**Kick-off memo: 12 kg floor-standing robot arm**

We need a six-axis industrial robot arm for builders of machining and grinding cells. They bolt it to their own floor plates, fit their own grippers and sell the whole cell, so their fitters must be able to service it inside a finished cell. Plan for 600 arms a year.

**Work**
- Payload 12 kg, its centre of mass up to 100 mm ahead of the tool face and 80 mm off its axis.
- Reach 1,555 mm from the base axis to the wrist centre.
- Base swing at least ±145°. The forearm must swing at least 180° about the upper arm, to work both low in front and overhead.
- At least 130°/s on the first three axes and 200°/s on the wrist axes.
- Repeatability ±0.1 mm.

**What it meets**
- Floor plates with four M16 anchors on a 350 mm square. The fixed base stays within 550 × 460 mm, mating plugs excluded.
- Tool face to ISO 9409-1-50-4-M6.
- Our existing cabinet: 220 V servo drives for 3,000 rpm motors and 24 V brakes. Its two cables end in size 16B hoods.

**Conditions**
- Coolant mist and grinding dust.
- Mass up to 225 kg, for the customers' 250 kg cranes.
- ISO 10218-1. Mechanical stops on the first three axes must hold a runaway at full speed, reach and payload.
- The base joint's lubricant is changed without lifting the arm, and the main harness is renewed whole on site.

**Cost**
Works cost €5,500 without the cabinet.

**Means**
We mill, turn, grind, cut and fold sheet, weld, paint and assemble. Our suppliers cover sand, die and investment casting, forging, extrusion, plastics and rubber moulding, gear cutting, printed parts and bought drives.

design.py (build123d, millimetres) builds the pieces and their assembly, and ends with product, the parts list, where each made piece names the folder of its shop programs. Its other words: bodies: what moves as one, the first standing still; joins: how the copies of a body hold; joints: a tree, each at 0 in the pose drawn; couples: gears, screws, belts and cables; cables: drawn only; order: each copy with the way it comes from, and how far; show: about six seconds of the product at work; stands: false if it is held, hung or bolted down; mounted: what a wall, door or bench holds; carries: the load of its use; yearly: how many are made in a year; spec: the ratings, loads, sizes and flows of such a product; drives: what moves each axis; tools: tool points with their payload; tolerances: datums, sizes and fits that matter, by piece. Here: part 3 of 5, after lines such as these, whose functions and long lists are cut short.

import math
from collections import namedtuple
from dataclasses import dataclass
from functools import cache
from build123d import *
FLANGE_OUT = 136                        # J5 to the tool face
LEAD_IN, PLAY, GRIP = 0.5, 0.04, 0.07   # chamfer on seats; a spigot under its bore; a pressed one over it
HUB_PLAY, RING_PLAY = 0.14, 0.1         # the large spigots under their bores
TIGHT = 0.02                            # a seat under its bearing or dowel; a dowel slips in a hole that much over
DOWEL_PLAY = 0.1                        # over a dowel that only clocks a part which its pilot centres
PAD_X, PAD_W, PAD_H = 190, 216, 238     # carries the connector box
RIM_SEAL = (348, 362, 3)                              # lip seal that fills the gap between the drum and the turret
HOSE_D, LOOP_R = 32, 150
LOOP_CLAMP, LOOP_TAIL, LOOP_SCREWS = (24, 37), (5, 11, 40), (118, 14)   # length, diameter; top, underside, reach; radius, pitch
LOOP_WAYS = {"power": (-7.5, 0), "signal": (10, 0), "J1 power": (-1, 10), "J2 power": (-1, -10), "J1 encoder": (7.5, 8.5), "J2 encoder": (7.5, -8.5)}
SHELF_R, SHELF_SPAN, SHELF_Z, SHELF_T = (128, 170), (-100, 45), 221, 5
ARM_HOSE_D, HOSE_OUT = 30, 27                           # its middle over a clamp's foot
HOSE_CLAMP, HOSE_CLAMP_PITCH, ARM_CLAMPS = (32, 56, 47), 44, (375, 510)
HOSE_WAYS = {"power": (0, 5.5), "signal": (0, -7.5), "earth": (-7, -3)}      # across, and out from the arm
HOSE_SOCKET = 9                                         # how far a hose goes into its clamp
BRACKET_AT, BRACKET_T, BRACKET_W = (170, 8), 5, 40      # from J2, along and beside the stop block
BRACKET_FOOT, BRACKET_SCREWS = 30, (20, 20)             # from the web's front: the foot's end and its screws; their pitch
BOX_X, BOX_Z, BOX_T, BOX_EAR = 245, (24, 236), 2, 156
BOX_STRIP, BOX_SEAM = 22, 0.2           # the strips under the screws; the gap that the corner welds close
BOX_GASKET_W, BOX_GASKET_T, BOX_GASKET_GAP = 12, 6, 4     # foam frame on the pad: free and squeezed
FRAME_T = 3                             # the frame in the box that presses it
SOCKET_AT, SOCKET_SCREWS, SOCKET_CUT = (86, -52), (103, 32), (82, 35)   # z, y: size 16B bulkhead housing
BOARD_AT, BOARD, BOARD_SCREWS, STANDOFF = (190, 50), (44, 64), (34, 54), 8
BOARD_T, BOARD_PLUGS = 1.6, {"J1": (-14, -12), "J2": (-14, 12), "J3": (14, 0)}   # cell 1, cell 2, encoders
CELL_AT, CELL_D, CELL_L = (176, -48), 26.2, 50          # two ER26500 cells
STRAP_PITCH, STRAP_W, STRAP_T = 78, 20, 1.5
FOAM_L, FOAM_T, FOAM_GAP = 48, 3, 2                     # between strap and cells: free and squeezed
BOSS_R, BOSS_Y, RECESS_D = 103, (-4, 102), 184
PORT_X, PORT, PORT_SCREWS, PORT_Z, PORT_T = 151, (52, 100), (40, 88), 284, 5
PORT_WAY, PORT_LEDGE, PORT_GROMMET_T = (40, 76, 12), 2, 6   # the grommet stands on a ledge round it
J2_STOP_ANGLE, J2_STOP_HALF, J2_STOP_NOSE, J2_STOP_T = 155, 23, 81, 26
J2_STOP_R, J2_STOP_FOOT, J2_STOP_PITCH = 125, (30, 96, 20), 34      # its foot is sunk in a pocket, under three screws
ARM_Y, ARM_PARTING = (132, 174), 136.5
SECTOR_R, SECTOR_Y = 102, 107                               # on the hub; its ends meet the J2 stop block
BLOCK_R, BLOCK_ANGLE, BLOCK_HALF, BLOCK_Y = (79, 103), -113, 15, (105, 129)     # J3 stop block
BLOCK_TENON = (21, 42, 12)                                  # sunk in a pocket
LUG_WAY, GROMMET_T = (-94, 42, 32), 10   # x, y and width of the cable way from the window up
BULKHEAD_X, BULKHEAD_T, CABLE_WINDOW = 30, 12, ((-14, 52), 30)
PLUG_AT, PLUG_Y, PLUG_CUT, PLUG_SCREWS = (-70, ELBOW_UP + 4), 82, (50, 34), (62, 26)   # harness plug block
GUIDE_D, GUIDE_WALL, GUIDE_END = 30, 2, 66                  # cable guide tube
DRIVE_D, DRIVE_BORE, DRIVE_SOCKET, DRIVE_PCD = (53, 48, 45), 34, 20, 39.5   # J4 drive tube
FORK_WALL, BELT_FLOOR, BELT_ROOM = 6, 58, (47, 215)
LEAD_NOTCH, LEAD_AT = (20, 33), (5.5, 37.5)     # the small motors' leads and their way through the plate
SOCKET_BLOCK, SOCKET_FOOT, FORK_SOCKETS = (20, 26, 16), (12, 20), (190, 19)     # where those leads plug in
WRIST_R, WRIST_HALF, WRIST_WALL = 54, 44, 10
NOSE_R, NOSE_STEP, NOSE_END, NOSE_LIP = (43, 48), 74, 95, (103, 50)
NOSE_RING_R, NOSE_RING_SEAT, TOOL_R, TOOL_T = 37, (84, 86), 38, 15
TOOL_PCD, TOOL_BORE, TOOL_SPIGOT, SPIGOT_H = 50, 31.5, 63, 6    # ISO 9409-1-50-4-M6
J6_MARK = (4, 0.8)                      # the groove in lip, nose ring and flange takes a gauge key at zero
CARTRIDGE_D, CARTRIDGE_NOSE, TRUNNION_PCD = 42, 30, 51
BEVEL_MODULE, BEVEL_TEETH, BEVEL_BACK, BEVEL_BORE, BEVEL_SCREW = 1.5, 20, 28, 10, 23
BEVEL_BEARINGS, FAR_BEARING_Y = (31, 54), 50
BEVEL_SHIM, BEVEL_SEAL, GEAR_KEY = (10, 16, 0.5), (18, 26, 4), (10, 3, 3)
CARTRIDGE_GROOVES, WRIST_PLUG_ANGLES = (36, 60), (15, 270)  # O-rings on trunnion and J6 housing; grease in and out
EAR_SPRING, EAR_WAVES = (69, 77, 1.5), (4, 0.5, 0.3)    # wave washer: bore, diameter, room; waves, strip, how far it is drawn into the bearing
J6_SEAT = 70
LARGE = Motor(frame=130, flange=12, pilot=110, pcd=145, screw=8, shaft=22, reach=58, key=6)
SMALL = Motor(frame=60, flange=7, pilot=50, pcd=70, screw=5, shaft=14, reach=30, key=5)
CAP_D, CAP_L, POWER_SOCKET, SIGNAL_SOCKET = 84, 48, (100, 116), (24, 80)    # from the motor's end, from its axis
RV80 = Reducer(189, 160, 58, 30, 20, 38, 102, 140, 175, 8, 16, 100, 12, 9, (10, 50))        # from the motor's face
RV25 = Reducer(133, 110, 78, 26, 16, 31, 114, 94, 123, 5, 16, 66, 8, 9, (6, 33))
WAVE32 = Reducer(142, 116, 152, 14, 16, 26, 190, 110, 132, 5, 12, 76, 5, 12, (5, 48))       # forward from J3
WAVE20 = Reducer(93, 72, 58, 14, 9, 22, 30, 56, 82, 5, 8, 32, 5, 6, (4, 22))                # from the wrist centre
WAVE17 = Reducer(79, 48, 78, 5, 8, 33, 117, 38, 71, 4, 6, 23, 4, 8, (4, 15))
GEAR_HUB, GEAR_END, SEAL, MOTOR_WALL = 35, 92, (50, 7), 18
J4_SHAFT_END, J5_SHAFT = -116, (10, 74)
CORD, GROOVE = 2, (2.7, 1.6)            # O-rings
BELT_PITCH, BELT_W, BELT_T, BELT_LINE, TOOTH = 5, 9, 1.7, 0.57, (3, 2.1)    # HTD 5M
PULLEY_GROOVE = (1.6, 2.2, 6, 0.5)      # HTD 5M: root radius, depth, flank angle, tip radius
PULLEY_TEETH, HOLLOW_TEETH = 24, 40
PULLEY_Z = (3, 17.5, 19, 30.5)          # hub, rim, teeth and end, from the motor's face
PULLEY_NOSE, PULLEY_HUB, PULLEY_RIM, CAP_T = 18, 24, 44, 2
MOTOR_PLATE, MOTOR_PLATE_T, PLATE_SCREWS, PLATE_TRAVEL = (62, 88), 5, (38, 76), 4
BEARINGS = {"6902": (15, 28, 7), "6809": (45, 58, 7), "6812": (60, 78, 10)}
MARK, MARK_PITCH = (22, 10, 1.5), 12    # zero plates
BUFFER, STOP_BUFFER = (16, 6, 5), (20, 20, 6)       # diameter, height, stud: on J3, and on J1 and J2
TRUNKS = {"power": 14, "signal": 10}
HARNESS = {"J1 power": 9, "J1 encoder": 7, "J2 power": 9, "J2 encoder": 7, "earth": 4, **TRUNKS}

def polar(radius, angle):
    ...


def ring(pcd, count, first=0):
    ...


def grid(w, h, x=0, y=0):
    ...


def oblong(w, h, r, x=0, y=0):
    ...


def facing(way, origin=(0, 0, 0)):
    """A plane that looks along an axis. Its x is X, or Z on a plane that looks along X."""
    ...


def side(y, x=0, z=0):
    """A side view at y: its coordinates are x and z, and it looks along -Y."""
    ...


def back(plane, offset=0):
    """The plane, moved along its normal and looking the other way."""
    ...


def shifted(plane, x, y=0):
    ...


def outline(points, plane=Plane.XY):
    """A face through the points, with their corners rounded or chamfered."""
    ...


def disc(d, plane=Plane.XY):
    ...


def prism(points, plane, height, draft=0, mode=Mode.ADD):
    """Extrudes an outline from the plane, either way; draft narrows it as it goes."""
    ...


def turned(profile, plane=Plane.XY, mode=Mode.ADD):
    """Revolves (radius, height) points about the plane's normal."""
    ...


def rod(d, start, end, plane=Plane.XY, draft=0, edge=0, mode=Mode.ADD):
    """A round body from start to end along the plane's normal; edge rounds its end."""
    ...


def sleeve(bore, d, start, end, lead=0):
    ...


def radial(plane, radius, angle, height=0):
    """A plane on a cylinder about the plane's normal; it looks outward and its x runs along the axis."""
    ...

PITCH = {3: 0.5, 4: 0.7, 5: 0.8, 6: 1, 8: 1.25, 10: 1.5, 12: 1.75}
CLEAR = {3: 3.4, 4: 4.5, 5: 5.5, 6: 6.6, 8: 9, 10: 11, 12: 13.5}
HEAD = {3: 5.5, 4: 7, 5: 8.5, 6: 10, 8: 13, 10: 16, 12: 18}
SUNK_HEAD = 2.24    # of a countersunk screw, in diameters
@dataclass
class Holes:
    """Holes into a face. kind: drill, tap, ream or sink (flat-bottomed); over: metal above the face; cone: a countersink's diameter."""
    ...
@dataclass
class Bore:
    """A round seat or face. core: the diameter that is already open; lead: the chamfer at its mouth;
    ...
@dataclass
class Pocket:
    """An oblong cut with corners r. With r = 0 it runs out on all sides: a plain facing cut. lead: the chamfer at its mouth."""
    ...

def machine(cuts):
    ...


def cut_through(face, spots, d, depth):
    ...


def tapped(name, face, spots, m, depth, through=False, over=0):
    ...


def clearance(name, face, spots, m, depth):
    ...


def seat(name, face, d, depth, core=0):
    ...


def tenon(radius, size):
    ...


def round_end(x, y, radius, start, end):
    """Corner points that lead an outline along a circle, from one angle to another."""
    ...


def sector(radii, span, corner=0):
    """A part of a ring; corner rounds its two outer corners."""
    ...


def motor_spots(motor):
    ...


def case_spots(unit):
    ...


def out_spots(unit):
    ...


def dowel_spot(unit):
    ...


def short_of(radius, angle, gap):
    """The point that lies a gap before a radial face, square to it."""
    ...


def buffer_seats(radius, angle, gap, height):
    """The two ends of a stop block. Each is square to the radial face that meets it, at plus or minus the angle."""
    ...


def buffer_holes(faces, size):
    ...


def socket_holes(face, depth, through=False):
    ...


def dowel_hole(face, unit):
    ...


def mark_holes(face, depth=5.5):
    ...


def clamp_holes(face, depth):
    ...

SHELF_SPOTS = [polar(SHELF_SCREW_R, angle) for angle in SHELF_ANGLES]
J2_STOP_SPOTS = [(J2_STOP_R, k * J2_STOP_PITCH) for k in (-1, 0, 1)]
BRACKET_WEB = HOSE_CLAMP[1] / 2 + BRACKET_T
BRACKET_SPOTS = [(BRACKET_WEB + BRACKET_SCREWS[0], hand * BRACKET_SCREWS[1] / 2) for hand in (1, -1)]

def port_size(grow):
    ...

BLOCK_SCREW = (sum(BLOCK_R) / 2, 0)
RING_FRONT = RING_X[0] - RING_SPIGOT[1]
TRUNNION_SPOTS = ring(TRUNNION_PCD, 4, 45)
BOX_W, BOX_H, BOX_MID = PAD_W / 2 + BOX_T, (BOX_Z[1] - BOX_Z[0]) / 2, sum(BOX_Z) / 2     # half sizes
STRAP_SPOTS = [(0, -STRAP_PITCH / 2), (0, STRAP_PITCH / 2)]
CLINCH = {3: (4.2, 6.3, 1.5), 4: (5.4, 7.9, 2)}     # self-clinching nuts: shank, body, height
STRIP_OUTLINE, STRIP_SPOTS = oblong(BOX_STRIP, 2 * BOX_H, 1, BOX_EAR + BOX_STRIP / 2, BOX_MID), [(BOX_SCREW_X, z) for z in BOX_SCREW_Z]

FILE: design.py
def make_box_strip():
    """Spreads the screws' load along a side of the box."""
    with BuildPart() as strip:
        prism(STRIP_OUTLINE, Plane.XY, BOX_T)
        cut_through(Plane.XY.offset(BOX_T), STRIP_SPOTS, CLEAR[5], BOX_T)
    return strip.part


def border(high, wide):
    return oblong(high, wide, 1), oblong(high - 2 * BOX_GASKET_W, wide - 2 * BOX_GASKET_W, 5)


BOX_FRAME = border(2 * (BOX_H - BOX_T - BOX_SEAM), PAD_W - 2 * BOX_SEAM)
BOX_GASKET = border(2 * BOX_H, PAD_W - 2)


def make_box_frame():
    """TIG welded into the box all round, it presses the gasket on all four sides."""
    with BuildPart() as frame:
        prism(BOX_FRAME[0], Plane.XY, FRAME_T)
        prism(BOX_FRAME[1], Plane.XY, FRAME_T, mode=Mode.SUBTRACT)
    return frame.part


def make_box_gasket():
    with BuildPart() as frame:
        prism(BOX_GASKET[0], Plane.XY, BOX_GASKET_T)
        prism(BOX_GASKET[1], Plane.XY, BOX_GASKET_T, mode=Mode.SUBTRACT)
    return frame.part


SHELF_SINKS = Holes("screws", Plane.XY.offset(SHELF_T), SHELF_SPOTS, "drill", CLEAR[5], SHELF_T, True, cone=5 * SUNK_HEAD)


def make_loop_shelf():
    with BuildPart() as shelf:
        prism(sector(SHELF_R, SHELF_SPAN), Plane.XY, SHELF_T)
        machine([SHELF_SINKS])
    return shelf.part


# The hose bracket stands on the turret's wall and brings its clamp level with the arm's outer face
BRACKET_H = ARM_Y[1] - BOSS_Y[1]
BRACKET_FOOT_HOLES = clearance("screws", Plane.XY.offset(BRACKET_T), BRACKET_SPOTS, 6, BRACKET_T)
BRACKET_CLAMP = clamp_holes(Plane((0, 0, BRACKET_H), (0, -1, 0), (0, 0, 1)), BRACKET_T)


def make_hose_bracket():
    t, h, web, tip, toe = BRACKET_T, BRACKET_H, BRACKET_WEB, -BRACKET_WEB, BRACKET_WEB + BRACKET_FOOT
    with BuildPart() as bracket:
        prism([(toe, 0), (toe, t), (web + t, t, t), (web + t, h, 2 * t), (tip, h), (tip, h - t), (web, h - t, t), (web, 0, 2 * t)], side(BRACKET_W / 2), BRACKET_W)
        machine([BRACKET_FOOT_HOLES, BRACKET_CLAMP])
    return bracket.part


STRAP_HALF, STRAP_END, STRAP_H = CELL_D + 0.5, STRAP_PITCH / 2 + 6, CELL_D + FOAM_GAP
STRAP_NUTS = Holes("strap nuts", Plane.XY.offset(STRAP_T), [(y, x) for x, y in STRAP_SPOTS], "drill", CLINCH[3][0], STRAP_T, True)


def make_battery_strap():
    t, h = STRAP_T, STRAP_H
    half = [(STRAP_HALF, h, t), (STRAP_HALF, 0, 2 * t), (STRAP_END, 0), (STRAP_END, t), (STRAP_HALF + t, t, t), (STRAP_HALF + t, h + t, 2 * t)]
    with BuildPart() as strap:
        prism(half + [(-x, *rest) for x, *rest in half[::-1]], side(STRAP_W / 2), STRAP_W)
        machine([STRAP_NUTS])
    return strap.part


def make_backup_board():
    with BuildPart() as board:
        prism(oblong(*BOARD, 3), Plane.XY, BOARD_T)
        cut_through(Plane.XY.offset(BOARD_T), grid(*BOARD_SCREWS), 3.2, BOARD_T)
    return board.part


# The port plate keeps the split grommet down on its ledge; its window is as wide as the way
PORT_WINDOW = oblong(*port_size(0.5))
PORT_WAYS = {"power": (11, 5), "signal": (-7, 5), "J1 power": (8, -22), "J1 encoder": (-7, -22), "J2 power": (6, 25), "J2 encoder": (-9, 25)}


def make_port_plate():
    with BuildPart() as plate:
        prism(oblong(*PORT, 6), Plane.XY, PORT_T)
        prism(PORT_WINDOW, Plane.XY, PORT_T, mode=Mode.SUBTRACT)
        cut_through(Plane.XY.offset(PORT_T), grid(*PORT_SCREWS), CLEAR[4], PORT_T)
    return plate.part


MOTOR_PLATE_HOLES = tapped("motor screws", Plane.XY.offset(MOTOR_PLATE_T), motor_spots(SMALL), SMALL.screw, MOTOR_PLATE_T, True)
MOTOR_PLATE_BORE = SMALL.pilot + 0.2


def belt_slot(x, y):
    return oblong(CLEAR[4] + PLATE_TRAVEL, CLEAR[4], CLEAR[4] / 2, x, y)


def motor_plate_outline():
    """With a notch for the motor's leads."""
    first, *others = oblong(MOTOR_PLATE[0] - 1, MOTOR_PLATE[1], 10)
    half, floor, edge = LEAD_NOTCH[0] / 2, LEAD_NOTCH[1], MOTOR_PLATE[1] / 2
    return [first, (half, edge, 2), (half, floor, 3), (-half, floor, 3), (-half, edge, 2), *others]


def make_motor_plate():
    with BuildPart() as plate:
        prism(motor_plate_outline(), Plane.XY, MOTOR_PLATE_T)
        rod(MOTOR_PLATE_BORE, 0, MOTOR_PLATE_T, mode=Mode.SUBTRACT)
        for spot in grid(*PLATE_SCREWS):
            prism(belt_slot(*spot), Plane.XY, MOTOR_PLATE_T, mode=Mode.SUBTRACT)
        machine([MOTOR_PLATE_HOLES])
    return plate.part


def make_pulley_cap():
    with BuildPart() as cap:
        turned(sleeve(CLEAR[5], PULLEY_RIM, 0, CAP_T))
    return cap.part


MARK_TICK = (0.3, 0.3)      # wide, deep


def make_zero_plate():
    with BuildPart() as plate:
        prism(oblong(*MARK[:2], 2), Plane.XY, MARK[2])
        cut_through(Plane.XY.offset(MARK[2]), mark_holes(Plane.XY).spots, CLEAR[3], MARK[2])
        prism(oblong(MARK_TICK[0], MARK[1] - 1, 0), Plane.XY.offset(MARK[2]), -MARK_TICK[1], mode=Mode.SUBTRACT)
    return plate.part


# ================================================================ stops
def counterbored(face, spots, m, thickness, sunk):
    return [Holes("screw heads", face, spots, "sink", HEAD[m] + 1, sunk), clearance("screws", face.offset(-sunk), spots, m, thickness - sunk)]


# Each block stands on the floor of its pocket, whose walls take the blow; the screws only keep it from tipping. z is up from that floor.
TENON_GAP = 0.3         # under what overhangs the pocket
J2_STOP_H, J2_STOP_TENON = J2_STOP_FOOT[2] + J2_STOP_T, tenon(J2_STOP_R, J2_STOP_FOOT)
J2_STOP_CUTS = counterbored(Plane.XY.offset(J2_STOP_H), J2_STOP_SPOTS, 12, J2_STOP_H, 13)
J2_STOP_BUFFERS = buffer_holes(buffer_seats(SECTOR_R - STOP_BUFFER[0] / 2, J2_STOP_HALF, STOP_BUFFER[1], J2_STOP_H - STOP_BUFFER[0] / 2 - 1), STOP_BUFFER)


def stop_block(points, height, foot, sunk, cuts):
    with BuildPart() as block:
        prism(points, Plane.XY.offset(height), sunk + TENON_GAP - height)
        prism(foot, Plane.XY, sunk + TENON_GAP)
        machine(cuts)
    return block.part


def j2_stop_outline():
    """A foot outside the sector's path, and a nose in it."""
    (x, y), (outer, inner, *_) = short_of(J2_STOP_NOSE, J2_STOP_HALF, STOP_BUFFER[1]), J2_STOP_TENON
    half = [(x, y, 1), (inner[0], y + (inner[0] - x) * math.tan(math.radians(J2_STOP_HALF)), 5.5), inner, outer]
    return [(x, -y, r) for x, y, r in half] + half[::-1]


def make_j2_stop():
    return stop_block(j2_stop_outline(), J2_STOP_H, J2_STOP_TENON, J2_STOP_FOOT[2], J2_STOP_CUTS + J2_STOP_BUFFERS)


BLOCK_H, BLOCK_FOOT = BLOCK_TENON[2] + BLOCK_Y[1] - BLOCK_Y[0], tenon(BLOCK_SCREW[0], BLOCK_TENON)
BLOCK_OUTLINE = sector(BLOCK_R, (-BLOCK_HALF, BLOCK_HALF))
BLOCK_CUTS = counterbored(Plane.XY.offset(BLOCK_H), [BLOCK_SCREW], 10, BLOCK_H, 10)
BLOCK_BUFFERS = buffer_holes(buffer_seats(BLOCK_SCREW[0], BLOCK_HALF, 0, BLOCK_H - BUFFER[0] / 2), BUFFER)


def make_j3_stop():
    return stop_block(BLOCK_OUTLINE, BLOCK_H, BLOCK_FOOT, BLOCK_TENON[2], BLOCK_CUTS + BLOCK_BUFFERS)


# ================================================================ belt drives
def tip_radius(teeth):
    return teeth * BELT_PITCH / (2 * math.pi) - BELT_LINE


def pulley_teeth(teeth):
    """A pulley's outline: four rounded corners for each groove, the first groove on +x."""
    (root, depth, flank, crest), tip = PULLEY_GROOVE, tip_radius(teeth)
    foot, slope = (root + 0.01) * math.tan(math.radians(45 - flank / 2)), math.tan(math.radians(flank))
    mouth = foot + depth * slope
    rim = math.sqrt(tip ** 2 - mouth ** 2)
    groove = [(rim, -mouth, crest), (tip - depth, -foot, root), (tip - depth, foot, root), (rim, mouth, crest)]
    return [(*Vector(x, y).rotate(Axis.Z, 360 * k / teeth).to_tuple()[:2], r) for k in range(teeth) for x, y, r in groove]


def belt_grooves(teeth, start, end):
    band = rod(2 * tip_radius(teeth) + 1, start, end, mode=Mode.PRIVATE)
    add(band - prism(pulley_teeth(teeth), Plane.XY.offset(start), end - start, mode=Mode.PRIVATE), mode=Mode.SUBTRACT)


KEYWAYS = {10: (3, 1.4), 14: (5, 2.3), 22: (6, 2.8)}    # DIN 6885: width, and depth in the hub


def keyway(bore, start, end):
    width, depth = KEYWAYS[bore]
    prism(oblong(bore / 2 + depth, width, 0, (bore / 2 + depth) / 2), Plane.XY.offset(start), end - start, mode=Mode.SUBTRACT)


def pulley_profile(bore, hub):
    _, rim, teeth, end = PULLEY_Z
    tip = tip_radius(PULLEY_TEETH)
    return [(bore / 2, hub, -0.3), (PULLEY_NOSE / 2, hub), (PULLEY_NOSE / 2, hub + 1), (PULLEY_HUB / 2, hub + 1), (PULLEY_HUB / 2, rim),
            (PULLEY_RIM / 2, rim), (PULLEY_RIM / 2, teeth), (tip, teeth), (tip, end, -0.3), (bore / 2, end, -0.3)]


def pulley(bore, hub):
    with BuildPart() as part:
        turned(pulley_profile(bore, hub))
        belt_grooves(PULLEY_TEETH, *PULLEY_Z[2:])
        keyway(bore, hub, PULLEY_Z[3])
    return part.part


def make_pulley():
    return pulley(SMALL.shaft, PULLEY_Z[0])


J5_PULLEY = (J5_SHAFT[0], J5_SHAFT[1] - BELT_FLOOR)


def make_j5_pulley():
    return pulley(*J5_PULLEY)


# z is back from the bulkhead
DRIVE_END = PULLEY_Z[3] - 5
HOLLOW_PULLEY = [(DRIVE_D[2] / 2, 0.2, -LEAD_IN), (DRIVE_D[2] / 2 + 2.5, 0.2), (DRIVE_D[2] / 2 + 5, 5), (DRIVE_D[2] / 2 + 5, PULLEY_Z[1]),
                 (tip_radius(HOLLOW_TEETH) + 3, PULLEY_Z[1]), (tip_radius(HOLLOW_TEETH) + 3, PULLEY_Z[2]), (tip_radius(HOLLOW_TEETH), PULLEY_Z[2]),
                 (tip_radius(HOLLOW_TEETH), PULLEY_Z[3], -0.3), (DRIVE_BORE / 2, PULLEY_Z[3], -0.3), (DRIVE_BORE / 2, DRIVE_END), (DRIVE_D[2] / 2, DRIVE_END)]
HOLLOW_PULLEY_HOLES = clearance("screws", Plane.XY.offset(PULLEY_Z[3]), ring(DRIVE_PCD, 6), 3, PULLEY_Z[3] - DRIVE_END)


def make_j4_pulley():
    with BuildPart() as part:
        turned(HOLLOW_PULLEY)
        belt_grooves(HOLLOW_TEETH, *PULLEY_Z[2:])
        machine([HOLLOW_PULLEY_HOLES])
    return part.part


DRIVE_START, DRIVE_SHOULDER = J4_SHAFT_END - DRIVE_SOCKET, BULKHEAD_X - BEARINGS["6809"][2]
DRIVE_TUBE = [(DRIVE_D[2] / 2, DRIVE_START, -LEAD_IN), (DRIVE_D[0] / 2, DRIVE_START, -LEAD_IN), (DRIVE_D[0] / 2, J4_SHAFT_END + 8),
              (DRIVE_D[1] / 2, J4_SHAFT_END + 14), (DRIVE_D[1] / 2, DRIVE_SHOULDER), (DRIVE_D[2] / 2, DRIVE_SHOULDER),
              (DRIVE_D[2] / 2, BULKHEAD_X + DRIVE_END, -LEAD_IN), (DRIVE_BORE / 2, BULKHEAD_X + DRIVE_END), (DRIVE_BORE / 2, J4_SHAFT_END), (DRIVE_D[2] / 2, J4_SHAFT_END)]
DRIVE_SET_SCREWS = tapped("set screws", radial(Plane.XY, DRIVE_D[0] / 2, 0, DRIVE_START), [(6, 0), (14, 0)], 4, (DRIVE_D[0] - DRIVE_D[2]) / 2 + 0.5, True)
DRIVE_END_HOLES = tapped("pulley screws", Plane.XY.offset(BULKHEAD_X + DRIVE_END), ring(DRIVE_PCD, 6), 3, 6)


def make_drive_tube():
    with BuildPart() as tube:
        turned(DRIVE_TUBE)
        machine([DRIVE_SET_SCREWS, DRIVE_END_HOLES])
    return tube.part


GUIDE_TUBE = [(GUIDE_D / 2 - GUIDE_WALL, RING_FRONT + 3), (GUIDE_D / 2 + GRIP / 2, RING_FRONT + 3, -LEAD_IN), (GUIDE_D / 2 + GRIP / 2, -WAVE32.face + 3),
              (GUIDE_D / 2 + 0.5, -WAVE32.face + 3), (GUIDE_D / 2 + 0.5, GUIDE_END), (GUIDE_D / 2 - GUIDE_WALL, GUIDE_END, -1)]


def make_guide_tube():
    with BuildPart() as tube:
        turned(GUIDE_TUBE)
    return tube.part


# ================================================================ bevel cartridges; z is out from the wrist centre
BORE_6902, D_6902, W_6902 = BEARINGS["6902"]
SEAT_R = (D_6902 - TIGHT) / 2
SHAFT_SHOULDER, SHAFT_END = BEVEL_BEARINGS[1] + W_6902, BELT_FLOOR + SMALL.reach
SHAFT_COLLAR = BEVEL_BACK + BEVEL_SHIM[2]     # the shim behind each gear is chosen to set the mesh
BEVEL_SHAFT = [(0, 12), (BEVEL_BORE / 2 - 0.01, 12, -LEAD_IN), (BEVEL_BORE / 2 - 0.01, SHAFT_COLLAR), (9, SHAFT_COLLAR), (9, BEVEL_BEARINGS[0]),
               (BORE_6902 / 2, BEVEL_BEARINGS[0]), (BORE_6902 / 2, SHAFT_SHOULDER - 0.5, -0.3), (SMALL.shaft / 2 - 0.01, SHAFT_SHOULDER - 0.5),
               (SMALL.shaft / 2 - 0.01, SHAFT_END, -LEAD_IN), (0, SHAFT_END)]
SHAFT_KEY, FLAT = (16, 5, 5), 0.7       # key 5 x 5 x 16; depth of the flats under set screws
SHAFT_CUTS = [Pocket("keyseat", radial(Plane.XY, SMALL.shaft / 2, 0, SHAFT_SHOULDER + 11), SHAFT_KEY[0], SHAFT_KEY[1], SHAFT_KEY[1] / 2, 3),
              Pocket("keyseat of the gear", radial(Plane.XY, BEVEL_BORE / 2, 0, BEVEL_SCREW - 2), GEAR_KEY[0], GEAR_KEY[1], GEAR_KEY[1] / 2, 1.8)]
SHAFT_END_HOLE = tapped("end screw", Plane.XY.offset(SHAFT_END), [(0, 0)], 5, 10.5)


def make_bevel_shaft():
    with BuildPart() as shaft:
        turned(BEVEL_SHAFT)
        machine([*SHAFT_CUTS, SHAFT_END_HOLE])
    return shaft.part


# The inner rings are clamped on the spacer and the outer rings stand on their housing's shoulders, so both lengths are held close
BEVEL_SHOULDERS, SHOULDER_BAND = (BEVEL_BEARINGS[0] + W_6902, BEVEL_BEARINGS[1]), 0.02
SPACER = sleeve(BORE_6902 + 0.1, BEVEL_SEAL[0], *BEVEL_SHOULDERS, 0.3)


def make_bearing_spacer():
    with BuildPart() as spacer:
        turned(SPACER)
    return spacer.part


SEAL_FLOOR = BEVEL_BEARINGS[1] - BEVEL_SEAL[2] - 0.5     # the lip seal between the bearings runs on the spacer
CARTRIDGE_RING = CARTRIDGE_D - 3                         # bore of the O-ring on the pilot


def cartridge(outside, inside):
    """A sleeve with a bearing seat at each end, the seat of the lip seal, and the given flange."""
    land, (first, second) = D_6902 / 2 - 2, BEVEL_SHOULDERS
    return [(SEAT_R, CARTRIDGE_NOSE, -LEAD_IN), (CARTRIDGE_D / 2 - PLAY / 2, CARTRIDGE_NOSE, -1), *outside, *inside,
            (SEAT_R, second), (BEVEL_SEAL[1] / 2, second), (BEVEL_SEAL[1] / 2, SEAL_FLOOR), (land, SEAL_FLOOR), (land, first), (SEAT_R, first)]


def ring_groove(start):
    turned(sleeve(CARTRIDGE_D - 2 * GROOVE[1], CARTRIDGE_D, start, start + GROOVE[0]), mode=Mode.SUBTRACT)


TRUNNION_NECK = FAR_BEARING_Y + BEARINGS["6812"][2]
TRUNNION_END, TRUNNION_R = TRUNNION_NECK + 3, (BEARINGS["6812"][0] + TIGHT / 2) / 2
TRUNNION = cartridge([(CARTRIDGE_D / 2 - PLAY / 2, WRIST_HALF), (TRUNNION_R, WRIST_HALF, -LEAD_IN), (TRUNNION_R, TRUNNION_NECK),
                      (TRUNNION_R + 2.5, TRUNNION_NECK), (TRUNNION_R + 2.5, TRUNNION_END, -LEAD_IN)], [(SEAT_R, TRUNNION_END, -LEAD_IN)])
TRUNNION_HOLES = clearance("screws", Plane.XY.offset(TRUNNION_END), TRUNNION_SPOTS, 4, TRUNNION_END - WRIST_HALF)


def make_trunnion():
    with BuildPart() as part:
        turned(TRUNNION)
        ring_groove(CARTRIDGE_GROOVES[0])
        machine([TRUNNION_HOLES])
    return part.part


J6_HOUSING = cartridge([(CARTRIDGE_D / 2 - PLAY / 2, J6_SEAT), (WAVE17.d / 2, J6_SEAT, -LEAD_IN), (WAVE17.d / 2, WAVE17.seat, -LEAD_IN)],
                       [(WAVE17.pilot / 2, WAVE17.seat, -LEAD_IN), (WAVE17.pilot / 2, WAVE17.seat - WAVE17.back - 0.5), (SEAT_R, WAVE17.seat - WAVE17.back - 0.5, -LEAD_IN)])
J6_HOUSING_HOLES = clearance("screws", Plane.XY.offset(WAVE17.seat), case_spots(WAVE17), 4, WAVE17.seat - J6_SEAT)


def make_j6_bearing_housing():
    with BuildPart() as part:
        turned(J6_HOUSING)
        ring_groove(CARTRIDGE_GROOVES[1])
        machine([J6_HOUSING_HOLES])
    return part.part

# ================================================================ nose
TOOL_SHOULDER = FLANGE_OUT - SPIGOT_H
TOOL_BACK = TOOL_SHOULDER - TOOL_T
WAVE17_FRONT = 63
NOSE_SKIRT_R = (WAVE17.d / 2 + 0.5, (NOSE_RING_SEAT[0] - RING_PLAY) / 2)    # round the reducer's screws
NOSE_RING = [(WAVE17_FRONT / 2 + 0.5, NOSE_END - 4, -LEAD_IN), (NOSE_SKIRT_R[0], NOSE_END - 4, 0.8), (NOSE_SKIRT_R[0], NOSE_RING_SEAT[1]),
             (NOSE_SKIRT_R[1], NOSE_RING_SEAT[1], -LEAD_IN), (NOSE_SKIRT_R[1], NOSE_END),
             (NOSE_RING_R, NOSE_END, 1), (NOSE_RING_R, TOOL_BACK - 0.5, -LEAD_IN), (WAVE17_FRONT / 2 + 0.5, TOOL_BACK - 0.5)]


NOSE_MARK = Pocket("zero mark", radial(Plane.XY, NOSE_RING_R, 90, TOOL_BACK - 6), 18, J6_MARK[0], 1.5, J6_MARK[1])


def make_nose_ring():
    with BuildPart() as part:
        turned(NOSE_RING)
        machine([NOSE_MARK])
    return part.part


TOOL_FACE, TOOL_FLOOR = Plane.XY.offset(FLANGE_OUT), FLANGE_OUT - SPIGOT_H - 4    # leaves the standard's 6 mm of bore over the screws
# The standard's spigot stands 6 proud of the rim, so that a tool can centre on it
TOOL_FLANGE = [(0, TOOL_BACK), (TOOL_R, TOOL_BACK, -1), (TOOL_R, TOOL_SHOULDER, -1), (TOOL_SPIGOT / 2 - 0.01, TOOL_SHOULDER),
               (TOOL_SPIGOT / 2 - 0.01, FLANGE_OUT, -LEAD_IN), (TOOL_BORE / 2, FLANGE_OUT, -LEAD_IN), (TOOL_BORE / 2, TOOL_FLOOR), (0, TOOL_FLOOR)]
TOOL_SEAT, TOOL_RING, TOOL_RING_SEAT = back(Plane.XY, WAVE17.face), (12, 1.5), (15, 1.2)    # an O-ring shuts the reducer's bore
TOOL_SCREWS = clearance("output screws", TOOL_SEAT, out_spots(WAVE17), 4, TOOL_FLOOR - WAVE17.face)
TOOL_BEHIND = [seat("pilot for the reducer", back(Plane.XY, TOOL_BACK), WAVE17.out_d, WAVE17.face - TOOL_BACK),
               Bore("seat of the O-ring", TOOL_SEAT, *TOOL_RING_SEAT), dowel_hole(TOOL_SEAT, WAVE17), TOOL_SCREWS]
TOOL_CUTS = [tapped("tool screws", TOOL_FACE, ring(TOOL_PCD, 4, 45), 6, 12), Holes("tool dowel", TOOL_FACE, [(TOOL_PCD / 2, 0)], "ream", 6, 7)]
TOOL_MARK = Pocket("zero mark", radial(Plane.XY, TOOL_R, 90, TOOL_BACK + TOOL_T / 2), TOOL_T + 5, J6_MARK[0], 1.5, J6_MARK[1])


def make_tool_flange():
    with BuildPart() as flange:
        turned(TOOL_FLANGE)
        machine([*TOOL_BEHIND, *TOOL_CUTS, TOOL_MARK])
    return flange.part


# ================================================================ bought: motors; the shaft points along +z from the mounting face
def threads(*cuts):
    return [{"male": False, "d": cut.d, "pitch": PITCH[cut.d], "from": list(cut.face.from_local_coords((*spot, 0))),
             "to": list(cut.face.from_local_coords((*spot, -cut.depth)))} for cut in cuts for spot in cut.spots]


def stud(m, length):
    return [{"male": True, "d": m, "pitch": PITCH[m], "from": [0, 0, 0], "to": [0, 0, -length]}]


def rotor_profile(motor, length, gap=0):
    """Shaft, magnet core, brake disc and encoder disc; with a gap, the room that they turn in."""
    k, neck = motor.frame / LARGE.frame, motor.shaft / 2 + 1.5 + gap
    steps = [(30 * k, length - 135 * k, 36 * k), (length - 105 * k, length - 92 * k, 42 * k), (length - 30 * k, length - 26 * k, 24 * k)]
    points = [(0, PULLEY_Z[0] + 4 * bool(gap)), (neck, PULLEY_Z[0] + 4 * bool(gap))]
    for start, end, r in steps:
        points += [(neck, gap - start), (r + gap, gap - start), (r + gap, -end - gap), (neck, -end - gap)]
    return points[:-1] + [(0, points[-1][1])]


def shaft_end(motor):
    return tapped("", Plane.XY.offset(motor.reach), [(0, 0)], 6 if motor is LARGE else 5, 18 if motor is LARGE else 10.5)


def key_on(d, start, end):
    width, depth = KEYWAYS[d]
    prism(oblong(end - start, width, width / 2 - 0.01), radial(Plane.XY, d / 2 - 1.5, 0, (start + end) / 2), depth + 1.3)


def make_rotor(motor, length):
    with BuildPart() as rotor:
        turned(rotor_profile(motor, length))
        turned([(0, 0), (motor.shaft / 2 - 0.01, 0), (motor.shaft / 2 - 0.01, motor.reach, -LEAD_IN), (0, motor.reach)])
        key_on(motor.shaft, motor.reach * 0.25, motor.reach - 3)
        machine([shaft_end(motor)])
    return rotor.part


def notched(half, notch):
    quarter = [(half, half - notch, 2), (half - notch + 3, half - notch + 3, 6), (half - notch, half, 2)]
    return [(*(Vector(x, y).rotate(Axis.Z, 90 * k).to_tuple()[:2]), r) for k in range(4) for x, y, r in quarter]


def motor_front(motor):
    """Flange and pilot."""
    prism(oblong(motor.frame, motor.frame, 0), Plane.XY, -motor.flange)
    rod(motor.pcd + 2.5 * motor.screw, 0, -motor.flange, mode=Mode.INTERSECT)
    turned([(0, 0), (motor.pilot / 2 - PLAY / 2, 0), (motor.pilot / 2 - PLAY / 2, motor.pilot / 20, -LEAD_IN), (0, motor.pilot / 20)])
    cut_through(Plane.XY, motor_spots(motor), CLEAR[motor.screw], motor.flange)


def large_socket(length, socket):
    return radial(Plane.XY, socket[1], 0, socket[0] - length)


def make_large_motor(length):
    half, end = LARGE.frame / 2 - 2, CAP_L - length
    power, signal = large_socket(length, POWER_SOCKET), large_socket(length, SIGNAL_SOCKET)
    with BuildPart() as motor:
        motor_front(LARGE)
        prism(notched(half, 23), Plane.XY.offset(-LARGE.flange), end + LARGE.flange)
        # front shield, brake housing and the tie bolts in the corners
        rod(2 * half + 3, -LARGE.flange, -LARGE.flange - 22)
        prism(notched(half + 1, 23), Plane.XY.offset(end), 34)
        for spot in grid(2 * half - 39, 2 * half - 39):
            rod(7, -LARGE.flange - 40, end + 30, shifted(Plane.XY, *spot))
        # encoder cap in two tiers
        rod(CAP_D + 3, end, end - 20, edge=1)
        rod(CAP_D, end, -length, edge=2)
        # terminal box with the power socket, and the encoder socket
        prism(oblong(74, 52, 4, -12), power.offset(-30), -30)
        prism(oblong(40, 40, 4), power.offset(-21), -10)
        rod(30, -22, 0, power, edge=1)
        prism(oblong(36, 38, 4), signal.offset(-17), -30)
        rod(25, -18, 0, signal, edge=1)
        turned(rotor_profile(LARGE, length, 0.3), mode=Mode.SUBTRACT)
    return motor.part


# Power with brake, and encoder: how far from the motor's end each flying lead leaves it, and on which side
SMALL_OUTLETS = {"power": (62, -1), "encoder": (19, 1)}
OUTLET_L = 22


def make_small_motor(length):
    with BuildPart() as motor:
        motor_front(SMALL)
        prism(notched(SMALL.frame / 2, 13), Plane.XY.offset(-SMALL.flange), SMALL.flange - length + 20)
        prism([(x, y, -15.5) for x, y in grid(SMALL.frame - 2, SMALL.frame - 2)], Plane.XY.offset(-length), 20)
        for place, hand in SMALL_OUTLETS.values():
            prism(oblong(10, 14, 2, hand * LEAD_AT[0], LEAD_AT[1] - 2.5), Plane.XY.offset(place - length - OUTLET_L / 2), OUTLET_L)
        turned(rotor_profile(SMALL, length, 0.3), mode=Mode.SUBTRACT)
    return motor.part


# ================================================================ bought: reducers
def output_holes(unit, face):
    return tapped("", face, out_spots(unit), unit.out_screw, 1.5 * unit.out_screw + 2)


def output_cuts(unit, face, play=DOWEL_PLAY):
    return [output_holes(unit, face), Holes("", face, dowel_spot(unit), "sink", unit.dowel[0] + play, unit.dowel[0] + 1)]


def case_holes(unit, face):
    cut_through(face, case_spots(unit), CLEAR[unit.case_screw], unit.flange)


def face_ring(unit):
    """Bore of the O-ring in a cycloidal reducer's output face: it lies between the grease and the screws."""
    return {RV80: 70, RV25: 48}[unit]


def make_cycloidal_case(unit):
    """The pin ring, with the outer races of the two main bearings."""
    r, p, a, b = unit.out_d / 2 + 0.2, unit.pilot / 2 - PLAY / 2, unit.seat - unit.back, unit.seat + unit.front
    groove = unit.pilot / 2 + GROOVE[0]
    with BuildPart() as case:
        turned([(r, a), (p, a, -1), (p, unit.seat + GROOVE[1]), (groove, unit.seat + GROOVE[1]), (groove, unit.seat), (unit.d / 2, unit.seat, -LEAD_IN),
                (unit.d / 2, unit.seat + unit.flange, -LEAD_IN), (p - 1, unit.seat + unit.flange), (p - 1, b, -1), (r, b), (r, b - 10), (r + 3, b - 10),
                (r + 3, a + 10), (r, a + 10)])
        case_holes(unit, Plane.XY.offset(unit.seat + unit.flange))
    return case.part


def make_cycloidal_carrier(unit):
    """Output flange and hold flange, with the crankshafts and cycloid discs between them."""
    r, a, b = unit.out_d / 2 - PLAY / 2, unit.seat - unit.back, unit.seat + unit.front
    o, wide = face_ring(unit) / 2, GEAR_HUB / 2 + 1
    with BuildPart() as carrier:
        turned([(wide, a), (r, a), (r, a + 10.1), (r + 3, a + 10.1), (r + 3, b - 10.1), (r, b - 10.1), (r, unit.face, -LEAD_IN), (o + GROOVE[0], unit.face),
                (o + GROOVE[0], unit.face - GROOVE[1]), (o, unit.face - GROOVE[1]), (o, unit.face), (12.5, unit.face), (12.5, LARGE.reach + 7), (wide, LARGE.reach + 7)])
        machine(output_cuts(unit, Plane.XY.offset(unit.face)))
    return carrier.part


def make_input_gear():
    """Supplied with a cycloidal reducer; the lip seal runs on its hub."""
    with BuildPart() as gear:
        turned([(LARGE.shaft / 2, 7, -LEAD_IN), (GEAR_HUB / 2, 7, -1), (GEAR_HUB / 2, LARGE.reach + 6, -1), (12, LARGE.reach + 6), (12, GEAR_END, -1),
                (CLEAR[6] / 2, GEAR_END), (CLEAR[6] / 2, LARGE.reach), (LARGE.shaft / 2, LARGE.reach)])
        keyway(LARGE.shaft, 7, LARGE.reach - 1)
    return gear.part


def make_j4_case():
    u = WAVE32
    r, p, a, b = u.out_d / 2 + 0.2, u.pilot / 2, u.back - u.seat, -u.seat - u.front
    with BuildPart() as case:
        turned([(DRIVE_D[2] / 2 + 0.2, a), (p, a, -1), (p, -u.seat), (u.d / 2 - PLAY / 2, -u.seat, -LEAD_IN), (u.d / 2 - PLAY / 2, -u.seat - u.flange, -LEAD_IN),
                (p + 2, -u.seat - u.flange), (p + 2, b), (r, b), (r, b + 6), (r + 2, b + 6), (r + 2, b + 18), (44, b + 18), (44, a - 8), (DRIVE_D[2] / 2 + 0.2, a - 8)])
        case_holes(u, Plane.XY.offset(-u.seat))
    return case.part


J4_OUTPUT = back(Plane.XY, -WAVE32.face)


def make_j4_output():
    u = WAVE32
    r, b, bore = u.out_d / 2 - PLAY / 2, -u.seat - u.front, DRIVE_D[2] / 2 + 0.2
    with BuildPart() as output:
        turned([(bore, -u.face), (r, -u.face, -LEAD_IN), (r, b + 6.1), (r + 2, b + 6.1), (r + 2, b + 17.9), (bore, b + 17.9)])
        machine(output_cuts(u, J4_OUTPUT))
    return output.part


def make_j4_wave_generator():
    u, r = WAVE32, DRIVE_D[2] / 2 - 0.01
    a, b = u.back - u.seat - 8.1, 18.1 - u.seat - u.front
    with BuildPart() as shaft:
        turned([(DRIVE_BORE / 2 + 1, 4 - u.face), (r, 4 - u.face), (r, b), (43.5, b), (43.5, a), (r, a), (r, J4_SHAFT_END, -LEAD_IN), (DRIVE_BORE / 2 + 1, J4_SHAFT_END)])
        prism(oblong(DRIVE_SOCKET - 5, 20, 0), radial(Plane.XY, DRIVE_D[2] / 2, 0, J4_SHAFT_END - DRIVE_SOCKET / 2), -FLAT, mode=Mode.SUBTRACT)
    return shaft.part


def make_j5_case():
    u = WAVE20
    r, p, a, b = u.out_d / 2 + 0.2, u.pilot / 2 - PLAY / 2, u.seat + u.back, u.seat - u.front
    with BuildPart() as case:
        turned([(7.2, a), (30, a, -1), (30, u.seat + u.flange), (u.d / 2, u.seat + u.flange, -LEAD_IN), (u.d / 2, u.seat, -LEAD_IN), (p, u.seat), (p, b, -LEAD_IN),
                (r, b), (r, b + 4), (r + 3, b + 4), (r + 3, b + 14), (26, b + 14), (26, a - 8), (7.2, a - 8)])
        case_holes(u, Plane.XY.offset(u.seat + u.flange))
    return case.part


J5_OUTPUT = back(Plane.XY, WAVE20.face)


def make_j5_output():
    u = WAVE20
    r, b = u.out_d / 2 - PLAY / 2, u.seat - u.front
    with BuildPart() as output:
        turned([(0, u.face), (r, u.face, -LEAD_IN), (r, b + 4.1), (r + 3, b + 4.1), (r + 3, b + 13.9), (0, b + 13.9)])
        machine(output_cuts(u, J5_OUTPUT))
    return output.part


def make_j5_wave_generator():
    u, (d, shoulder) = WAVE20, J5_SHAFT
    a, b = u.seat + u.back - 8.1, u.seat - u.front + 14.1
    with BuildPart() as shaft:
        turned([(0, b), (25.5, b), (25.5, a), (7, a), (7, shoulder), (d / 2 - 0.01, shoulder), (d / 2 - 0.01, SHAFT_END, -LEAD_IN), (0, SHAFT_END)])
        key_on(d, shoulder + 2, SHAFT_END - 2)
        machine([SHAFT_END_HOLE])
    return shaft.part


WAVE17_CUP = SHAFT_END + 11     # where the flexspline's cup ends


def make_j6_case():
    u = WAVE17
    r, p, a, b = u.out_d / 2 + 0.2, u.pilot / 2 - PLAY / 2, u.seat - u.back, u.seat + u.front
    with BuildPart() as case:
        turned([(PULLEY_HUB / 2 + 0.5, a), (p, a, -LEAD_IN), (p, u.seat), (u.d / 2, u.seat, -LEAD_IN), (u.d / 2, u.seat + u.flange), (WAVE17_FRONT / 2, u.seat + u.flange),
                (WAVE17_FRONT / 2, b, -LEAD_IN), (r, b), (r, b - 3), (r + 4, b - 3), (r + 4, WAVE17_CUP), (22.2, WAVE17_CUP), (22.2, u.seat + 2),
                (PULLEY_HUB / 2 + 0.5, u.seat + 2)])
        case_holes(u, Plane.XY.offset(u.seat + u.flange))
    return case.part


J6_OUTPUT = Plane.XY.offset(WAVE17.face)


def make_j6_output():
    u = WAVE17
    r, b = u.out_d / 2 - PLAY / 2, u.seat + u.front
    with BuildPart() as output:
        turned([(5, WAVE17_CUP), (21.1, WAVE17_CUP), (21.1, u.seat + 3), (22, u.seat + 3), (22, WAVE17_CUP + 0.1), (r + 4, WAVE17_CUP + 0.1),
                (r + 4, b - 3.1), (r, b - 3.1), (r, u.face, -LEAD_IN), (5, u.face)])
        machine(output_cuts(u, J6_OUTPUT, TIGHT))
    return output.part


WAVE17_HUB_END = SHAFT_END + 4


def make_j6_wave_generator():
    r = SMALL.shaft / 2
    with BuildPart() as hub:
        turned([(r, SHAFT_SHOULDER, -0.3), (PULLEY_NOSE / 2, SHAFT_SHOULDER), (PULLEY_NOSE / 2, SHAFT_SHOULDER + 1), (PULLEY_HUB / 2, SHAFT_SHOULDER + 1),
                (PULLEY_HUB / 2, WAVE17.seat + 2.1), (21, WAVE17.seat + 2.1), (21, WAVE17_HUB_END),
                (CLEAR[5] / 2, WAVE17_HUB_END), (CLEAR[5] / 2, SHAFT_END + 0.5), (r, SHAFT_END + 0.5)])
        keyway(SMALL.shaft, SHAFT_SHOULDER, SHAFT_END - 4)
    return hub.part


# ================================================================ bought: gears, belts, bearings, seals
BEVEL_HUB = 22
BEVEL_SET_SCREW = tapped("", radial(Plane.XY, BEVEL_HUB / 2, 0, BEVEL_SCREW), [(0, 0)], 4, (BEVEL_HUB - BEVEL_BORE) / 2 + 1, True)


def make_mitre_gear():
    m, z, alpha = BEVEL_MODULE, BEVEL_TEETH, math.radians(20)
    cone = m * z / math.sqrt(2)     # apex to pitch circle, which is also the back cone's radius
    inner = 1 - 6.5 / cone

    def on_cone(height, angle=0, scale=1):
        return Vector(*polar((cone + height) / math.sqrt(2), angle), (cone - height) / math.sqrt(2)) * scale

    def half_angle(height):
        pressure = math.acos(min(cone * math.cos(alpha) / (cone + height), 1))
        half = (math.pi * m / 4 - 0.06) / cone + math.tan(alpha) - alpha - math.tan(pressure) + pressure
        return math.degrees(half * math.sqrt(2))

    def section(scale):
        back_cone = Plane(on_cone(0, 0, scale), (0, 1, 0), (1, 0, 1))
        heights = [m * k for k in (-1.6, -0.7, 0, 0.55, 1)]
        flanks = [[back_cone.from_local_coords((hand * scale * (cone + h) / math.sqrt(2) * math.radians(half_angle(h)), -scale * h))
                   for h in heights] for hand in (1, -1)]
        return Face(Wire([Edge.make_spline(flanks[0]), Edge.make_line(flanks[0][-1], flanks[1][-1]), Edge.make_spline(flanks[1][::-1]),
                          Edge.make_line(flanks[1][0], flanks[0][0])]))

    root, toe, heel = on_cone(-1.25 * m), on_cone(-1.25 * m, 0, inner - 0.01), on_cone(-2.6 * m)
    with BuildPart() as gear:
        turned([(BEVEL_BORE / 2, toe.Z), (toe.X, toe.Z), (root.X, root.Z), (heel.X, heel.Z), (BEVEL_HUB / 2, heel.Z), (BEVEL_HUB / 2, BEVEL_BACK, -LEAD_IN), (BEVEL_BORE / 2, BEVEL_BACK)])
        tooth = loft([section(inner), section(0.99)], ruled=True, mode=Mode.PRIVATE)
        with PolarLocations(0, z):
            add(tooth)
        keyway(BEVEL_BORE, toe.Z - 1, BEVEL_BACK)
        machine([BEVEL_SET_SCREW])
    return gear.part


def make_belt(centres, teeth=(PULLEY_TEETH, PULLEY_TEETH)):
    """From the driven pulley at the origin to the motor's on +x."""
    driven, motor = (tip_radius(n) for n in teeth)
    angle = math.degrees(math.acos((driven - motor) / centres))

    def loop(extra):
        return round_end(centres, 0, motor + extra, -angle, angle) + round_end(0, 0, driven + extra, angle, 360 - angle)

    start = Vector(*polar(driven, angle))
    run = Vector(*polar(motor, angle)) + Vector(centres, 0) - start
    with BuildPart() as belt:
        prism(loop(BELT_T), Plane.XY, BELT_W)
        prism(loop(0), Plane.XY, BELT_W, mode=Mode.SUBTRACT)
        free = [start + run.normalized() * s for s in range(15, int(run.length) - 12, BELT_PITCH)]
        tooth = rod(TOOTH[0], 0, BELT_W, mode=Mode.PRIVATE)
        with Locations(*[(p.X, hand * (p.Y - 0.4)) for p in free for hand in (1, -1)]):
            add(tooth)
    return belt.part


def make_bearing_ring(name, outer):
    bore, d, width = BEARINGS[name]
    parting = bore / 2 + (d - bore) * 0.16
    with BuildPart() as part:
        if outer:
            turned([(parting + 0.25, 0), (d / 2, 0, -0.3), (d / 2, width, -0.3), (parting + 0.25, width)])
        else:
            turned(sleeve(bore, 2 * parting, 0, width))
        with Locations((0, 0, width / 2)):
            Torus((bore + d) / 4, (d - bore) / 8 + 0.05 * outer, mode=Mode.SUBTRACT if outer else Mode.ADD)
    return part.part


def make_lip_seal():
    r, (d, width) = GEAR_HUB / 2, SEAL
    with BuildPart() as seal:
        turned([(r + 1, 0), (d / 2, 0), (d / 2, width, -LEAD_IN), (d / 2 - 2, width), (d / 2 - 2, 2), (r + 2.5, 2), (r + 2.5, width - 1), (r + 1, width - 1), (r, width - 2.5)])
    return seal.part


def make_bevel_seal():
    r, d, width = BEVEL_SEAL[0] / 2, *BEVEL_SEAL[1:]
    with BuildPart() as seal:
        turned([(r + 1, width), (d / 2, width), (d / 2, 0, -0.3), (d / 2 - 1.2, 0), (d / 2 - 1.2, width - 1.2), (r + 1.5, width - 1.2), (r + 1.2, 0.5), (r, 1)])
    return seal.part


def make_rim_seal():
    """Its foot is glued to the drum's rim; its lip leans outward and runs under the turret."""
    inner, outer, height = RIM_SEAL[0] / 2, RIM_SEAL[1] / 2, RIM_SEAL[2]
    with BuildPart() as seal:
        turned([(inner, 0), (outer, 0), (outer, 1), (inner + 3, 1), (outer, height - 0.4), (outer, height), (outer - 0.6, height), (inner, 1.2)])
    return seal.part


def make_o_ring(bore, cord=CORD):
    with BuildPart() as part:
        Torus((bore + cord) / 2, cord / 2)
    return part.part


def make_flat_ring(bore, d, thickness):
    """A shim."""
    with BuildPart() as part:
        turned(sleeve(bore, d, 0, thickness))
    return part.part


def make_wave_washer():
    (bore, d, room), (waves, strip, pressed) = EAR_SPRING, EAR_WAVES
    rise = (room + pressed - strip) / 2
    rims = [Edge.make_spline([(*polar(size / 2, a), rise * (1 - math.cos(math.radians(waves * a)))) for a in range(0, 360, 15)], periodic=True)
            for size in (bore, d)]
    with BuildPart() as washer:
        add(Solid.extrude(Face.make_surface_from_curves(*rims), Vector(0, 0, strip)))
    return washer.part


TUBE_HEAD, TUBE_THREAD = 12, 10


def grease_mouth(length):
    return tapped("", Plane.XY.offset(length + TUBE_HEAD), [(0, 0)], 8, 9)


def make_grease_tube(length):
    with BuildPart() as tube:
        rod(8, -TUBE_THREAD, length)
        prism(hexagon(TUBE_HEAD), Plane.XY.offset(length), TUBE_HEAD)
        rod(5, -TUBE_THREAD, length + TUBE_HEAD, mode=Mode.SUBTRACT)
        rod(8, length + TUBE_HEAD - grease_mouth(length).depth, length + TUBE_HEAD, mode=Mode.SUBTRACT)
    return tube.part


SEAL_WASHER = (6.7, 11, 1)


def make_seal_washer():
    """Under an input gear's screw, so that no grease runs down the keyway to the motor."""
    with BuildPart() as washer:
        turned(sleeve(*SEAL_WASHER[:2], 0, SEAL_WASHER[2]))
    return washer.part


def make_key(length, width, height):
    with BuildPart() as key:
        prism(oblong(length, width, width / 2), Plane.XY, height)
    return key.part


# ================================================================ bought: fittings and fasteners
def make_buffer(d, height, stud):
    with BuildPart() as part:
        rod(d, 0, height, edge=2)
        rod(stud, 0, -stud)
    return part.part


def hose_ways(axis, length, d, ways, ends):
    """Through a clamp: a way for each cable, and a socket for the hose at one end or both."""
    for name, (across, height) in ways.items():
        rod(HARNESS[name] + 0.2, -length, length, shifted(axis, height, -across), mode=Mode.SUBTRACT)
    for hand in ends:
        rod(d + 0.4, hand * (length / 2 - HOSE_SOCKET), hand * length, axis, mode=Mode.SUBTRACT)


def make_hose_clamp():
    """Two halves that the screws draw on to the trunks, the earth lead and the ends of their hose."""
    length, width, height = HOSE_CLAMP
    with BuildPart() as clamp:
        prism(oblong(length, width, 3), Plane.XY, height)
        cut_through(Plane.XY.offset(height), clamp_holes(Plane.XY, 0).spots, CLEAR[5], height)
        hose_ways(facing("+X", (0, 0, HOSE_OUT)), length, ARM_HOSE_D, HOSE_WAYS, (1, -1))
    return clamp.part


def make_loop_clamp():
    """A band round the six cables and the end of their hose; two screws draw its tails together. y points to J1."""
    (length, d), (top, under, reach), (radius, pitch) = LOOP_CLAMP, LOOP_TAIL, LOOP_SCREWS
    with BuildPart() as clamp:
        rod(d, -length / 2, length / 2, facing("+X"))
        prism(oblong(length, reach, 0, 0, reach / 2), Plane.XY.offset(-top), top - under)
        cut_through(Plane.XY.offset(-top), [(hand * pitch / 2, LOOP_R - radius) for hand in (1, -1)], CLEAR[5], under - top)
        hose_ways(facing("+X"), length, HOSE_D, LOOP_WAYS, (1,))
    return clamp.part


SOCKET_WAYS, SOCKET_FOOT_T, SOCKET_BELOW = {"power": 6.5, "encoder": -6.5}, 3, 4


def make_motor_socket():
    """Two keyed sockets with the motor's plugs in them. The harness enters from behind."""
    (width, length, height), (pitch, reach) = SOCKET_BLOCK, SOCKET_FOOT
    with BuildPart() as block:
        prism(oblong(width, reach + 4 + length / 2, 3, 0, (reach + 4 - length / 2) / 2), Plane.XY, SOCKET_FOOT_T)
        prism(oblong(width - 4, length, 2), Plane.XY, height - 6)
        prism(oblong(width - 10, length - 4, 3), Plane.XY, -SOCKET_BELOW)
        for y in SOCKET_WAYS.values():
            prism(oblong(width - 7, 11, 2, 0, y), Plane.XY, height)
        cut_through(Plane.XY.offset(SOCKET_FOOT_T), socket_holes(Plane.XY, 0).spots, CLEAR[3], SOCKET_FOOT_T)
    return block.part


LUG_LEADS = {"power": ((6, 0), 8), "encoder": ((-6, 0), 6)}     # J3's leads in their grommet
WRIST_LEAD, BUNDLE, SPREAD = 6, 4, (2, 3)       # the four wrist leads, their distance from the bundle's middle, and how they fan out at the neck
CAST_SQUEEZE, MILLED_SQUEEZE = 2, 0.6           # a grommet over its hole


def make_grommet(shape, ways, thickness=GROMMET_T):
    with BuildPart() as grommet:
        extrude(shape, -thickness)
        for spot, d in ways:
            cut_through(Plane.XY, [spot], d + 0.2, thickness)
    return grommet.part


def make_port_grommet():
    shape = outline(oblong(*port_size(PORT_LEDGE + MILLED_SQUEEZE / 2)))
    return make_grommet(shape, [(spot, HARNESS[name]) for name, spot in PORT_WAYS.items()], PORT_GROMMET_T)


def make_lug_grommet():
    return make_grommet(outline(oblong(LUG_WAY[2] + CAST_SQUEEZE, LUG_WAY[2] + CAST_SQUEEZE, 7)), LUG_LEADS.values())


def make_round_grommet(hole, spread=(1, 1)):
    """One grips the wrist leads on each side of J4."""
    return make_grommet(disc(hole + CAST_SQUEEZE), [(spot, WRIST_LEAD) for spot in grid(2 * BUNDLE * spread[1], 2 * BUNDLE * spread[0])])


LUG_T, LUG_BARREL = 1, (5.6, 9, 17)     # diameter, start, end


def make_earth_lug():
    d, start, end = LUG_BARREL
    with BuildPart() as lug:
        rod(10, 0, LUG_T)
        prism(oblong(start + 2, 4, 0, start / 2 + 1), Plane.XY, LUG_T)
        rod(d, start, end, facing("+X", (0, 0, d / 2 + 0.2)))
        cut_through(Plane.XY.offset(LUG_T), [(0, 0)], 5.3, LUG_T)
    return lug.part


SOCKET_H, SOCKET_DEPTH = 27, 24


def make_connector():
    """Bulkhead housing with its insert and two locking levers."""
    length, width = SOCKET_CUT[0] + 11, SOCKET_CUT[1] + 8
    with BuildPart() as plug:
        prism(oblong(SOCKET_SCREWS[0] + 10, width, 5), Plane.XY, 4)
        prism(oblong(length, width, 5), Plane.XY, SOCKET_H)
        prism(oblong(length - 8, width - 8, 3), Plane.XY.offset(SOCKET_H), -10, mode=Mode.SUBTRACT)
        prism(oblong(SOCKET_CUT[0] - 4, SOCKET_CUT[1] - 2, 3), Plane.XY, -SOCKET_DEPTH)
        for hand in (1, -1):
            lever = [(hand * x, z, *r) for x, z, *r in [(20, 12, 5), (34, 12, 4), (50, 26), (59, 27), (59, 31), (40, 33, 6), (24, 47, 4), (13, 45), (15, 40), (21, 38, 3)]]
            for y in (width / 2 + 2, -width / 2):
                prism(lever, side(y), 2)
            prism(oblong(3.5, width, 0, hand * 57.25), Plane.XY.offset(28), 3)
        cut_through(Plane.XY.offset(4), grid(*SOCKET_SCREWS), CLEAR[4], 4)
    return plug.part


PLUG_DEPTH, PLUG_H = 24, 14


def make_plug_block():
    """The bulkhead half, into which the eight leads plug, with the trunks' plug latched in it."""
    with BuildPart() as block:
        prism(oblong(PLUG_SCREWS[0] + 12, PLUG_CUT[1] + 10, 6), Plane.XY, 4)
        prism(oblong(PLUG_CUT[0] - 2, PLUG_CUT[1] - 2, 5), Plane.XY.offset(-PLUG_DEPTH), PLUG_DEPTH + PLUG_H)
        for (name, d), x in zip(TRUNKS.items(), (-12, 12)):
            rod(d + 7, PLUG_H, PLUG_H + 8, shifted(Plane.XY, x), edge=1)
        cut_through(Plane.XY.offset(4), grid(*PLUG_SCREWS), CLEAR[4], 4)
    return block.part


def make_cell():
    with BuildPart() as cell:
        turned([(0, -CELL_L / 2), (CELL_D / 2, -CELL_L / 2, 1), (CELL_D / 2, CELL_L / 2, 1), (0, CELL_L / 2)])
    return cell.part


def make_cell_pad():
    with BuildPart() as pad:
        prism(oblong(FOAM_L, STRAP_W, 0), Plane.XY, -FOAM_T)
    return pad.part


def make_standoff():
    with BuildPart() as part:
        turned(sleeve(3, CLINCH[3][0], 0, STANDOFF))
    return part.part
